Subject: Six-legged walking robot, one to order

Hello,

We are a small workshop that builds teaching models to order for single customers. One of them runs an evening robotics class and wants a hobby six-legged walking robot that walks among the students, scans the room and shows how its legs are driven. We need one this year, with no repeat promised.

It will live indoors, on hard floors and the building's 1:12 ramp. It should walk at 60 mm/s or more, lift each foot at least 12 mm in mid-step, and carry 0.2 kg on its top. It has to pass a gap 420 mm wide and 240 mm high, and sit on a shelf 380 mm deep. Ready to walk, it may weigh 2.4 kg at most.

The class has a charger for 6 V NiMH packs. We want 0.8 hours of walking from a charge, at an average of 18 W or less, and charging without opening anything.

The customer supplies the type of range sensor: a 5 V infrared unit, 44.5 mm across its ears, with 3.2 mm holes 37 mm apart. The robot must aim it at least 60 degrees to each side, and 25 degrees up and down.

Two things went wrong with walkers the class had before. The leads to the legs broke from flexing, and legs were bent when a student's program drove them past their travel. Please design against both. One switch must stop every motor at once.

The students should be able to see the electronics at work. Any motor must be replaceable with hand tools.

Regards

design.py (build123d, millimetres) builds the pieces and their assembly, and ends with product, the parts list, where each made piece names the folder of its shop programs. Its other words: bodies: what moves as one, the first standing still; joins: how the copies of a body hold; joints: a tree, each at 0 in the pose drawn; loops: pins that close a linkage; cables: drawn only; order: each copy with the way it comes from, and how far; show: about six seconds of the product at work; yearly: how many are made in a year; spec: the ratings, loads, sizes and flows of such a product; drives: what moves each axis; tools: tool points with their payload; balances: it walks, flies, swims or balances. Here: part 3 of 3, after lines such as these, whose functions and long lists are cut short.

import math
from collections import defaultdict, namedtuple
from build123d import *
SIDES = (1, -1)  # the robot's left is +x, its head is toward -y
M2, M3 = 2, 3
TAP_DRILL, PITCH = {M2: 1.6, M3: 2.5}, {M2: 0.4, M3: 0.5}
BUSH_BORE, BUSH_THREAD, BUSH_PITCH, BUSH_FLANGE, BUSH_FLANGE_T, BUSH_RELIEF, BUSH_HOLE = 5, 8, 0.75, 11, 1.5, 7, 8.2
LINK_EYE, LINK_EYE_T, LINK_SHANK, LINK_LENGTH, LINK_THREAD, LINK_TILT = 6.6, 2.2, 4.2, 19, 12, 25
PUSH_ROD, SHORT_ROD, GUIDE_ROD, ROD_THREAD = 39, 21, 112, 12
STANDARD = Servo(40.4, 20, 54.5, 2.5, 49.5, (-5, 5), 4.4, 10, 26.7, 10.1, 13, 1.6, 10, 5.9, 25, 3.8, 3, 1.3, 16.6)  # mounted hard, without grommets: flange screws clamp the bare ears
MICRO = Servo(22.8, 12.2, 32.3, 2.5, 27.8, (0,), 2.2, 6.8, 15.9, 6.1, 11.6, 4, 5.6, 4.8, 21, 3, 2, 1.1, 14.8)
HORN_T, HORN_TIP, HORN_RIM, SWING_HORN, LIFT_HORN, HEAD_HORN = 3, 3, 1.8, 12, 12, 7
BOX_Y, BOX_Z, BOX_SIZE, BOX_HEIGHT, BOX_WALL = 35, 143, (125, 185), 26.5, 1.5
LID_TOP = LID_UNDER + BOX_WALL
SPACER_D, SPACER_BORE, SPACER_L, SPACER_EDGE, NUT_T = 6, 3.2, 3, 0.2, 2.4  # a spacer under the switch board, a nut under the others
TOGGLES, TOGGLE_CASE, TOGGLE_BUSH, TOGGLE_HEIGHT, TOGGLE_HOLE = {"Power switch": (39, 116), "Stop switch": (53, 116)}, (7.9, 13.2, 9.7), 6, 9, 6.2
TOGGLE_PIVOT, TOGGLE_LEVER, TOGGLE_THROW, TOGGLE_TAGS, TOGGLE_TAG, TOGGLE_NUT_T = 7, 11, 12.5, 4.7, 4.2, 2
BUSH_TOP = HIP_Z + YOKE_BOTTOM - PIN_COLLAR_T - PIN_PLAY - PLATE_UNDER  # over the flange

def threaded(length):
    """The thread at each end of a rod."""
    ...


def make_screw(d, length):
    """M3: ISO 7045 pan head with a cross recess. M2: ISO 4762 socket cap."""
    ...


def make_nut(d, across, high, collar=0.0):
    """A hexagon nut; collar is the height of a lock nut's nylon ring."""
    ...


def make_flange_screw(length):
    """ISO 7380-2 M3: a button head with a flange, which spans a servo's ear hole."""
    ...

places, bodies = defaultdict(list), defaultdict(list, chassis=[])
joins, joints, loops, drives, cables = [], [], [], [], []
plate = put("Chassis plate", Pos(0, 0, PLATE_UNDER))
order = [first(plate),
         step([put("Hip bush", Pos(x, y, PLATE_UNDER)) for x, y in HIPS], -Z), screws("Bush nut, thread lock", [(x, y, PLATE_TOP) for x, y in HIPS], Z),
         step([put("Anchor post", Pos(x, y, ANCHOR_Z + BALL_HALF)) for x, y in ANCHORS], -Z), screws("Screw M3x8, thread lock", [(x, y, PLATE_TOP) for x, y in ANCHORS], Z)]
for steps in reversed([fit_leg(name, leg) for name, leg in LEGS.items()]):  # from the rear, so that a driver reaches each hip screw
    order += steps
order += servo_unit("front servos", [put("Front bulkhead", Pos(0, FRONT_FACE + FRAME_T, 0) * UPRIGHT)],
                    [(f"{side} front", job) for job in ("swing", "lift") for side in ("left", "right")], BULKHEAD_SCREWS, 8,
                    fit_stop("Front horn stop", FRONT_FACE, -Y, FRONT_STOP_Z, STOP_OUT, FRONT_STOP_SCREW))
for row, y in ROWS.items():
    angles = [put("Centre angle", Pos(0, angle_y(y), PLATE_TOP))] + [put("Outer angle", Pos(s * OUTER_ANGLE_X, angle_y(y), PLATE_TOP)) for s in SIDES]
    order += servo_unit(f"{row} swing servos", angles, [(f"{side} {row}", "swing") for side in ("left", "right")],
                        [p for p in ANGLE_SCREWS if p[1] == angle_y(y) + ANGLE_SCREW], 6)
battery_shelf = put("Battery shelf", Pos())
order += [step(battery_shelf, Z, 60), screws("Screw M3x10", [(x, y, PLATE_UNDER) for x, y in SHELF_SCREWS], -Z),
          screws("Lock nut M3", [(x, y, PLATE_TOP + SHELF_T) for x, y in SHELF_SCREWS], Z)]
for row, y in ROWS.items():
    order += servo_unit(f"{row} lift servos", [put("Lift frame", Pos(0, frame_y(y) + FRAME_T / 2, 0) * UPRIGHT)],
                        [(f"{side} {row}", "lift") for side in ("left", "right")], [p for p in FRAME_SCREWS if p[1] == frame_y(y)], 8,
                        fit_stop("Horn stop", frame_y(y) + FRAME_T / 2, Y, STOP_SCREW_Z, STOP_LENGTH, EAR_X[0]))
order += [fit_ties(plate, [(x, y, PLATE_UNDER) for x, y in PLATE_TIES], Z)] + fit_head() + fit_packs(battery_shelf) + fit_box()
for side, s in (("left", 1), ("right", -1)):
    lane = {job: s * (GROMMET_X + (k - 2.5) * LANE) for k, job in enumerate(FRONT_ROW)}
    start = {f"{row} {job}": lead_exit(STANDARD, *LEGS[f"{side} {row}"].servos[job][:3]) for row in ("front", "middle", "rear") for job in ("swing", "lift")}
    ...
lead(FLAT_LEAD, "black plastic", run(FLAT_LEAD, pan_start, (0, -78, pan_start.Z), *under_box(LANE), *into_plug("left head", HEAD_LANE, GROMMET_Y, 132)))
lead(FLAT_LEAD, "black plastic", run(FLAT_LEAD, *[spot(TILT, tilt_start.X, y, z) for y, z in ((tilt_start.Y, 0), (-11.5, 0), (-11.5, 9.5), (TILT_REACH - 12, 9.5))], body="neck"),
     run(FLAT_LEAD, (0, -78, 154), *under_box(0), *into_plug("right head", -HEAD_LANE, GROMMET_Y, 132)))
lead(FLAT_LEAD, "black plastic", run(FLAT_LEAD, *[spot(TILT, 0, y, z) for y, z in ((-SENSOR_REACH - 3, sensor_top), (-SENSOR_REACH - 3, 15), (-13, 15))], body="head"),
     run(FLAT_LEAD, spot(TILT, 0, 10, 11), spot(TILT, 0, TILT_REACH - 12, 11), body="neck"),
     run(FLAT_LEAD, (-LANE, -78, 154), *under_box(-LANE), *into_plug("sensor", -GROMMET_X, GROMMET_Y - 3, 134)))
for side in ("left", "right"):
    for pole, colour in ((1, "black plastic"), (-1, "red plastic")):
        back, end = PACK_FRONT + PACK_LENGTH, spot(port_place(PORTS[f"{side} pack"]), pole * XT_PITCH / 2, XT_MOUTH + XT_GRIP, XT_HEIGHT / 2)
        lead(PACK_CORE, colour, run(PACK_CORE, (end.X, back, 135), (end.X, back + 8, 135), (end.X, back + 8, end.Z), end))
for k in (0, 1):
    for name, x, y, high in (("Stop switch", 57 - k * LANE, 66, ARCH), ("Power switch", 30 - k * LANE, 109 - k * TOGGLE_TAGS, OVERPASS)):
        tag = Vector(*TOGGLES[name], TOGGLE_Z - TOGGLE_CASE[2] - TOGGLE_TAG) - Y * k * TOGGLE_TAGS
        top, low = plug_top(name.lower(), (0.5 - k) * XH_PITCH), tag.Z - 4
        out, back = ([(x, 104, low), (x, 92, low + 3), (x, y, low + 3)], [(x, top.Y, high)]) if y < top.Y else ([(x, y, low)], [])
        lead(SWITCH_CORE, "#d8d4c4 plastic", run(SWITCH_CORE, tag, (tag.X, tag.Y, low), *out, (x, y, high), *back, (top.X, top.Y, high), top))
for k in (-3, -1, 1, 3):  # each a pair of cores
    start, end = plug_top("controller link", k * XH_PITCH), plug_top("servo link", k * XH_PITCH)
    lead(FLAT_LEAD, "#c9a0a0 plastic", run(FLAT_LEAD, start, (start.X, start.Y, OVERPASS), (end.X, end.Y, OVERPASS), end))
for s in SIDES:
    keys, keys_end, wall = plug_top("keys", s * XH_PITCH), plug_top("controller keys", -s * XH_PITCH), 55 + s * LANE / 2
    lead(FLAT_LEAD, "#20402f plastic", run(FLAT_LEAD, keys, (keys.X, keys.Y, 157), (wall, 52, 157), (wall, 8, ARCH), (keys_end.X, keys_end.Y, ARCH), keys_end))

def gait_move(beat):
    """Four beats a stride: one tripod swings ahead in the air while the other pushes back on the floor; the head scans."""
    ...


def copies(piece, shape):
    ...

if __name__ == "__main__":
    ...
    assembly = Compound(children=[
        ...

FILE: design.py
        *copies("Lock nut M3", make_nut(M3, 5.5, NUT_T, 1.6)),  # Lock nut M3
        *copies("Lock nut M2", make_nut(M2, 4, 1.6, 0.6)),  # Lock nut M2
        *copies("Nut M3", make_nut(M3, 5.5, NUT_T)),  # Nut M3
        *copies("Nut M2", make_nut(M2, 4, 1.6)),  # Nut M2
        *copies("Screw M3x6, thread lock", make_screw(M3, 6)),  # Screw M3x6, thread lock
        *copies("Screw M3x8, thread lock", make_screw(M3, 8)),  # Screw M3x8, thread lock
        *copies("Screw M3x25, thread lock", make_screw(M3, 25)),  # Screw M3x25, thread lock
        *copies("Screw M3x30, thread lock", make_screw(M3, 30)),  # Screw M3x30, thread lock
        *copies("Screw M2x4, thread lock", make_screw(M2, 4)),  # Screw M2x4, thread lock
        *copies("Screw M2x6, thread lock", make_screw(M2, 6)),  # Screw M2x6, thread lock
        *copies("Screw M2x8, thread lock", make_screw(M2, 8)),  # Screw M2x8, thread lock
        *copies("Screw M2x10, thread lock", make_screw(M2, 10)),  # Screw M2x10, thread lock
        *copies("Screw M2x12, thread lock", make_screw(M2, 12)),  # Screw M2x12, thread lock
        *copies("Screw M3x8, nylon patch", make_screw(M3, 8)),  # Screw M3x8, nylon patch
        *copies("Screw M3x8", make_screw(M3, 8)),  # Screw M3x8
        *copies("Screw M3x10", make_screw(M3, 10)),  # Screw M3x10
        *copies("Screw M3x12", make_screw(M3, 12)),  # Screw M3x12
        *copies("Screw M3x14", make_screw(M3, 14)),  # Screw M3x14
        *copies("Screw M2x12", make_screw(M2, 12)),  # Screw M2x12
        *copies("Flange screw M3x6, thread lock", make_flange_screw(6)),  # Flange screw M3x6, thread lock
        *copies("Flange screw M3x8, thread lock", make_flange_screw(8)),  # Flange screw M3x8, thread lock
        *copies("Flange screw M3x10, thread lock", make_flange_screw(10)),  # Flange screw M3x10, thread lock
        *copies("Flange screw M3x10", make_flange_screw(10)),  # Flange screw M3x10
    ])


def made(name, material, finish, **more):
    return {name: {"folder": name.lower().replace(" ", "_"), "material": material, "finish": finish, **more}}


def bought(name, what, material, finish, grams, **more):
    return {name: {"bought": what, "material": material, "finish": finish, "grams": grams, **more}}


def thread(male, d, start, end, pitch=None):
    return {"male": male, "d": d, "pitch": pitch or PITCH[d], "from": list(start), "to": list(end)}


def rod_threads(length):
    return [thread(True, M2, (0, 0, s * length / 2), (0, 0, s * (length / 2 - threaded(length)))) for s in SIDES]


def bought_servo(job, what, s, case_grams, output_grams):
    """Its lead is cut to length and crimped to a keyed plug."""
    centre = [thread(False, s.screw, (0, 0, s.up + s.boss_h + s.spline_h), (0, 0, s.up + s.boss_h - 2))]
    return {**bought(f"{job} servo case", what, "pa6, glass-filled", "black plastic", case_grams), **bought(f"{job} servo output", what, "brass", "brass", output_grams, threads=centre)}


def bought_horn(job, s, grams, *holes):
    what = f"aluminium servo horn, {s.teeth} teeth, {('single', 'double')[len(holes) - 1]} arm, M2 at {holes[0]} mm"
    return bought(f"{job} horn", what, "aluminium", "dark grey paint", grams, threads=[thread(False, M2, (x, 0, s.horn_top), (x, 0, s.horn_top - HORN_T)) for x in holes])


def flange_screw(length, lock=", thread lock"):
    return bought(f"Flange screw M3x{length}{lock}", f"flanged button head screw M3x{length}, ISO 7380-2", "steel 10.9", "zinc steel", round(0.3 + 0.045 * length, 2),
                  threads=[thread(True, M3, (0, 0, 0), (0, 0, -length))])


SHEET, STRUCTURAL, SECTION, BRASS, TURNING_BRASS, STAINLESS = "aluminium 5052-H32", "aluminium 6061-T6", "aluminium 6063-T6", "brass C260", "brass C360", "stainless steel 303"
STRONG_SERVO = "hobby servo standard 55 g, metal gears, 1 N m, 6 V 2 A, with potentiometer"
PLAIN_SERVO = "hobby servo standard 40 g, plastic gears, 0.4 N m, 6 V 1 A, with potentiometer"
SMALL_SERVO = "hobby servo micro 13 g, metal gears, 0.18 N m, 6 V 0.8 A, with potentiometer"
TOGGLE, KEY = "miniature toggle switch MTS-102, 6 A 125 V", "push key 12 x 12 with round red button, 50 mA"
RED_TOGGLE = TOGGLE + ", red lever"
TOGGLE_THREAD = [thread(True, TOGGLE_BUSH, (0, 0, 0), (0, 0, TOGGLE_HEIGHT), BUSH_PITCH)]
BALL_LINK = "ball link M2 (rod end for models), ball 4.8, bore 2"

product = {
    "name": "Six-legged walking robot (hobby hexapod)",
    "yearly": 1,
    "pieces": {
        **made("Chassis plate", STRUCTURAL, "aluminium"), **made("Front bulkhead", SHEET, "black paint"), **made("Lift frame", SHEET, "aluminium"),
        **made("Horn stop", STRUCTURAL, "aluminium"), **made("Front horn stop", STRUCTURAL, "black paint"),
        **made("Centre angle", SECTION, "aluminium"), **made("Outer angle", SECTION, "aluminium"), **made("Battery shelf", SHEET, "aluminium"),
        **made("Anchor post", STRUCTURAL, "aluminium"), **made("Hip bush", TURNING_BRASS, "brass", threads=[thread(True, BUSH_THREAD, (0, 0, BUSH_TOP), (0, 0, BUSH_FLANGE_T), BUSH_PITCH)]), **made("Hip pin", "alloy steel 42CrMo4", "steel"),
        **made("Hip yoke", STRUCTURAL, "aluminium"), **made("Front yoke", STRUCTURAL, "aluminium"),
        **made("Hip sleeve", STAINLESS, "stainless steel"), **made("Knee sleeve", STAINLESS, "stainless steel"),
        **made("Thigh root", BRASS, "black paint"), **made("Thigh", "stainless steel 304", "black paint"), **made("Knee eye", BRASS, "black paint"), **made("Mast", BRASS, "black paint"),
        **made("Mast brace", BRASS, "black paint"), **made("Side brace", BRASS, "black paint"), **made("Mast stay", BRASS, "black paint"),
        **made("Shin", SECTION, "black paint"), **made("Foot", "rubber", "black rubber"),
        **made("Push rod", "stainless steel 304", "stainless steel", threads=rod_threads(PUSH_ROD)),
        **made("Short rod", "stainless steel 304", "stainless steel", threads=rod_threads(SHORT_ROD)),
        **made("Guide rod", "stainless steel 304", "stainless steel", threads=rod_threads(GUIDE_ROD)),
        **made("Head shelf", STRUCTURAL, "black paint"), **made("Pan bracket", SHEET, "black paint"), **made("Sensor bracket", SHEET, "black paint"),
        **made("Box", "PET", "clear"), **made("Lid", "PET", "clear"),
        **made("Controller board", "FR4", "#2c4a7c plastic"), **made("Servo board", "FR4", "#1f5a38 plastic"), **made("Switch board", "FR4", "#12261f plastic"),
        **bought_servo("Lift", STRONG_SERVO, STANDARD, 53.8, 1.2), **bought_servo("Swing", PLAIN_SERVO, STANDARD, 38.8, 1.2),
        **bought_servo("Pan", PLAIN_SERVO, STANDARD, 38.8, 1.2), **bought_servo("Tilt", SMALL_SERVO, MICRO, 12.5, 0.5),
        **bought_horn("Lift", STANDARD, 2, LIFT_HORN), **bought_horn("Swing", STANDARD, 1.8, SWING_HORN),
        **bought_horn("Pan", STANDARD, 1.8, HEAD_HORN, -HEAD_HORN), **bought_horn("Tilt", MICRO, 1.2, HEAD_HORN, -HEAD_HORN),
        **bought("Link socket", BALL_LINK, "pa66", "black plastic", 0.25, threads=[thread(False, M2, (LINK_LENGTH, 0, 0), (LINK_LENGTH - LINK_THREAD, 0, 0))]),
        **bought("Link ball", BALL_LINK, "brass", "nickel", 0.45),
        **bought("Range sensor", "infrared range sensor Sharp GP2D12, 5 V 33 mA", "ABS", "black plastic", 4),
        **bought("Battery pack", "battery pack NiMH 6 V 1.6 Ah, five 2/3 A cells", "steel cells in PVC sleeve", "black plastic", 115),
        **bought("Battery strap", "hook-and-loop strap 10 x 370, double-sided", "nylon webbing", "black fabric", 2.8, flexible=True),
        **bought("Grommet", "rubber grommet for a 16 mm hole, 16 x 12, 1.5 mm panel", "rubber", "black rubber", 1.38),
        **bought("Bulkhead grommet", "rubber grommet for a 14 mm hole, 5 mm panel", "rubber", "black rubber", 0.9),
        **bought("Board spacer", "round spacer M3 x 3, bore 3.2, outside 6, nylon", "pa6", "natural white nylon", 0.069),
        **bought("Ball spacer", "round spacer M2 x 2, bore 2.2, outside 4, brass", "brass", "brass", 0.15),
        **bought("Thrust washer", "large or penny washer ISO7093 M3, 9 x 0.8, zinc steel", "mild steel", "zinc steel", 0.35),
        **{f"XH{n} {half}": {"bought": f"JST XH {half}, {n} poles, keyed, 3 A", "material": "pa66", "finish": "natural white nylon", "grams": round(0.12 * n, 2)}
           for n in (2, 3, 4, 8) for half in ("socket", "plug")},
        **bought("XT30 socket", "XT30PW board socket, keyed, 15 A", "pa66", "black plastic", 1), **bought("XT30 plug", "XT30U plug with hood, keyed, 15 A", "pa66", "black plastic", 1.2),
        **bought("Power switch case", TOGGLE, "brass", "nickel", 3.5, threads=TOGGLE_THREAD), **bought("Power switch lever", TOGGLE, "brass", "chrome", 0.6),
        **bought("Stop switch case", RED_TOGGLE, "brass", "nickel", 3.5, threads=TOGGLE_THREAD), **bought("Stop switch lever", RED_TOGGLE, "brass", "red plastic", 0.6),
        **bought("Switch nut", "switch nut M6x0.75, 8 across flats, 2 thick", "brass", "nickel", 0.45, threads=[thread(False, TOGGLE_BUSH, (0, 0, 0), (0, 0, TOGGLE_NUT_T), BUSH_PITCH)]),
        **bought("Start key body", KEY, "pa6", "light grey plastic", 1), **bought("Start key button", KEY, "pom", "red plastic", 0.3),
        **bought("Cable tie", "cable tie 2.5 x 100, nylon, 80 N", "pa66", "natural white nylon", 0.3, flexible=True),

        **flange_screw(6), **flange_screw(8), **flange_screw(10), **flange_screw(10, ""),
        "Bush nut, thread lock": {"bought": "ISO4035 M8x0.75"}, "Screw M3x8, nylon patch": {"bought": "ISO7045 M3x8"},
        **{f"{nut} M{d}": {"bought": f"{standard} M{d}"} for nut, standard in (("Nut", "ISO4032"), ("Lock nut", "ISO10511")) for d in (M2, M3)},
        **{f"Screw M3x{n}, thread lock": {"bought": f"ISO7045 M3x{n}"} for n in (6, 8, 25, 30)}, **{f"Screw M2x{n}, thread lock": {"bought": f"ISO4762 M2x{n}"} for n in (4, 6, 10, 12)},
        **{f"Screw M3x{n}": {"bought": f"ISO7045 M3x{n}"} for n in (8, 10, 12, 14)}, "Screw M2x12": {"bought": "ISO4762 M2x12", "finish": "zinc steel"},  # these take lock nuts
        "Screw M2x8, thread lock": {"bought": "ISO4762 M2x8", "finish": "zinc steel"},
    },
    "bodies": dict(bodies), "joins": joins, "joints": joints, "loops": loops, "drives": drives, "order": order,
    # Left and right rail, 6 V, each from its side's pack: XT30 (15 A, pulled from outside to charge) -> 10 A fuse -> MOSFET -> 1000 uF -> 7 XH3 sockets (3 A each).
    #   Stalled, three lift servos draw 2 A each, three swing servos 1 A each, and the pan servo 1 A (left) or the tilt servo 0.8 A (right): 10 A a rail at most.
    #   Both MOSFETs are on only while the controller holds ENABLE high and the stop switch (two cores, XH2) passes it on. So the power switch, the stop switch
    #   and a reset each cut all servos and their pulses. The servos have no brakes: the body sinks until the lift horns lie on their stops.
    #   Each servo holds its own motor driver and potentiometer; its three-core lead brings its rail, ground and one PCA9685 pulse channel.
    # Logic rail: both fuses -> a diode each -> 0.5 A resetting fuse -> link (XH8) -> power switch (two cores, XH2) -> 5 V regulator, 0.25 A -> ATmega328P.
    #   At 8 MHz it runs down to 2.7 V, so the servos' peaks do not reset it. The link also brings each pack's voltage, divided 100k : 47k ahead of its MOSFET,
    #   to an analogue input. A 3.0 V reference on AREF holds down to 3.5 V of pack, so 6 V counts 655, 5.5 V 600 and 5 V 546.
    #   ENABLE rises only if both packs are over 5.5 V; under that the red lamp warns, and under 5 V the robot sits down and ENABLE falls.
    #   Range sensor: three-core lead to an analogue input. Its second and third cores cross: the sensor's pins 1 (signal), 2 (ground) and 3 (5 V)
    #   go to poles 1, 3 and 2 of the XH3 plug, which has plus in the middle like the servos' plugs.
    #   I2C goes to the servo board in the link, and to the switch board in a four-core lead (XH4).
    "cables": cables,
    "tools": [{"on": "Lid-1", "at": [0, BOX_Y, LID_TOP], "payload_kg": 0.2}],
    "balances": True,
    "show": [gait_move(beat) for beat in range(16)],
    "spec": {"grams": 1850, "volts": 6, "watts": 18, "run_hours": 0.8},
}
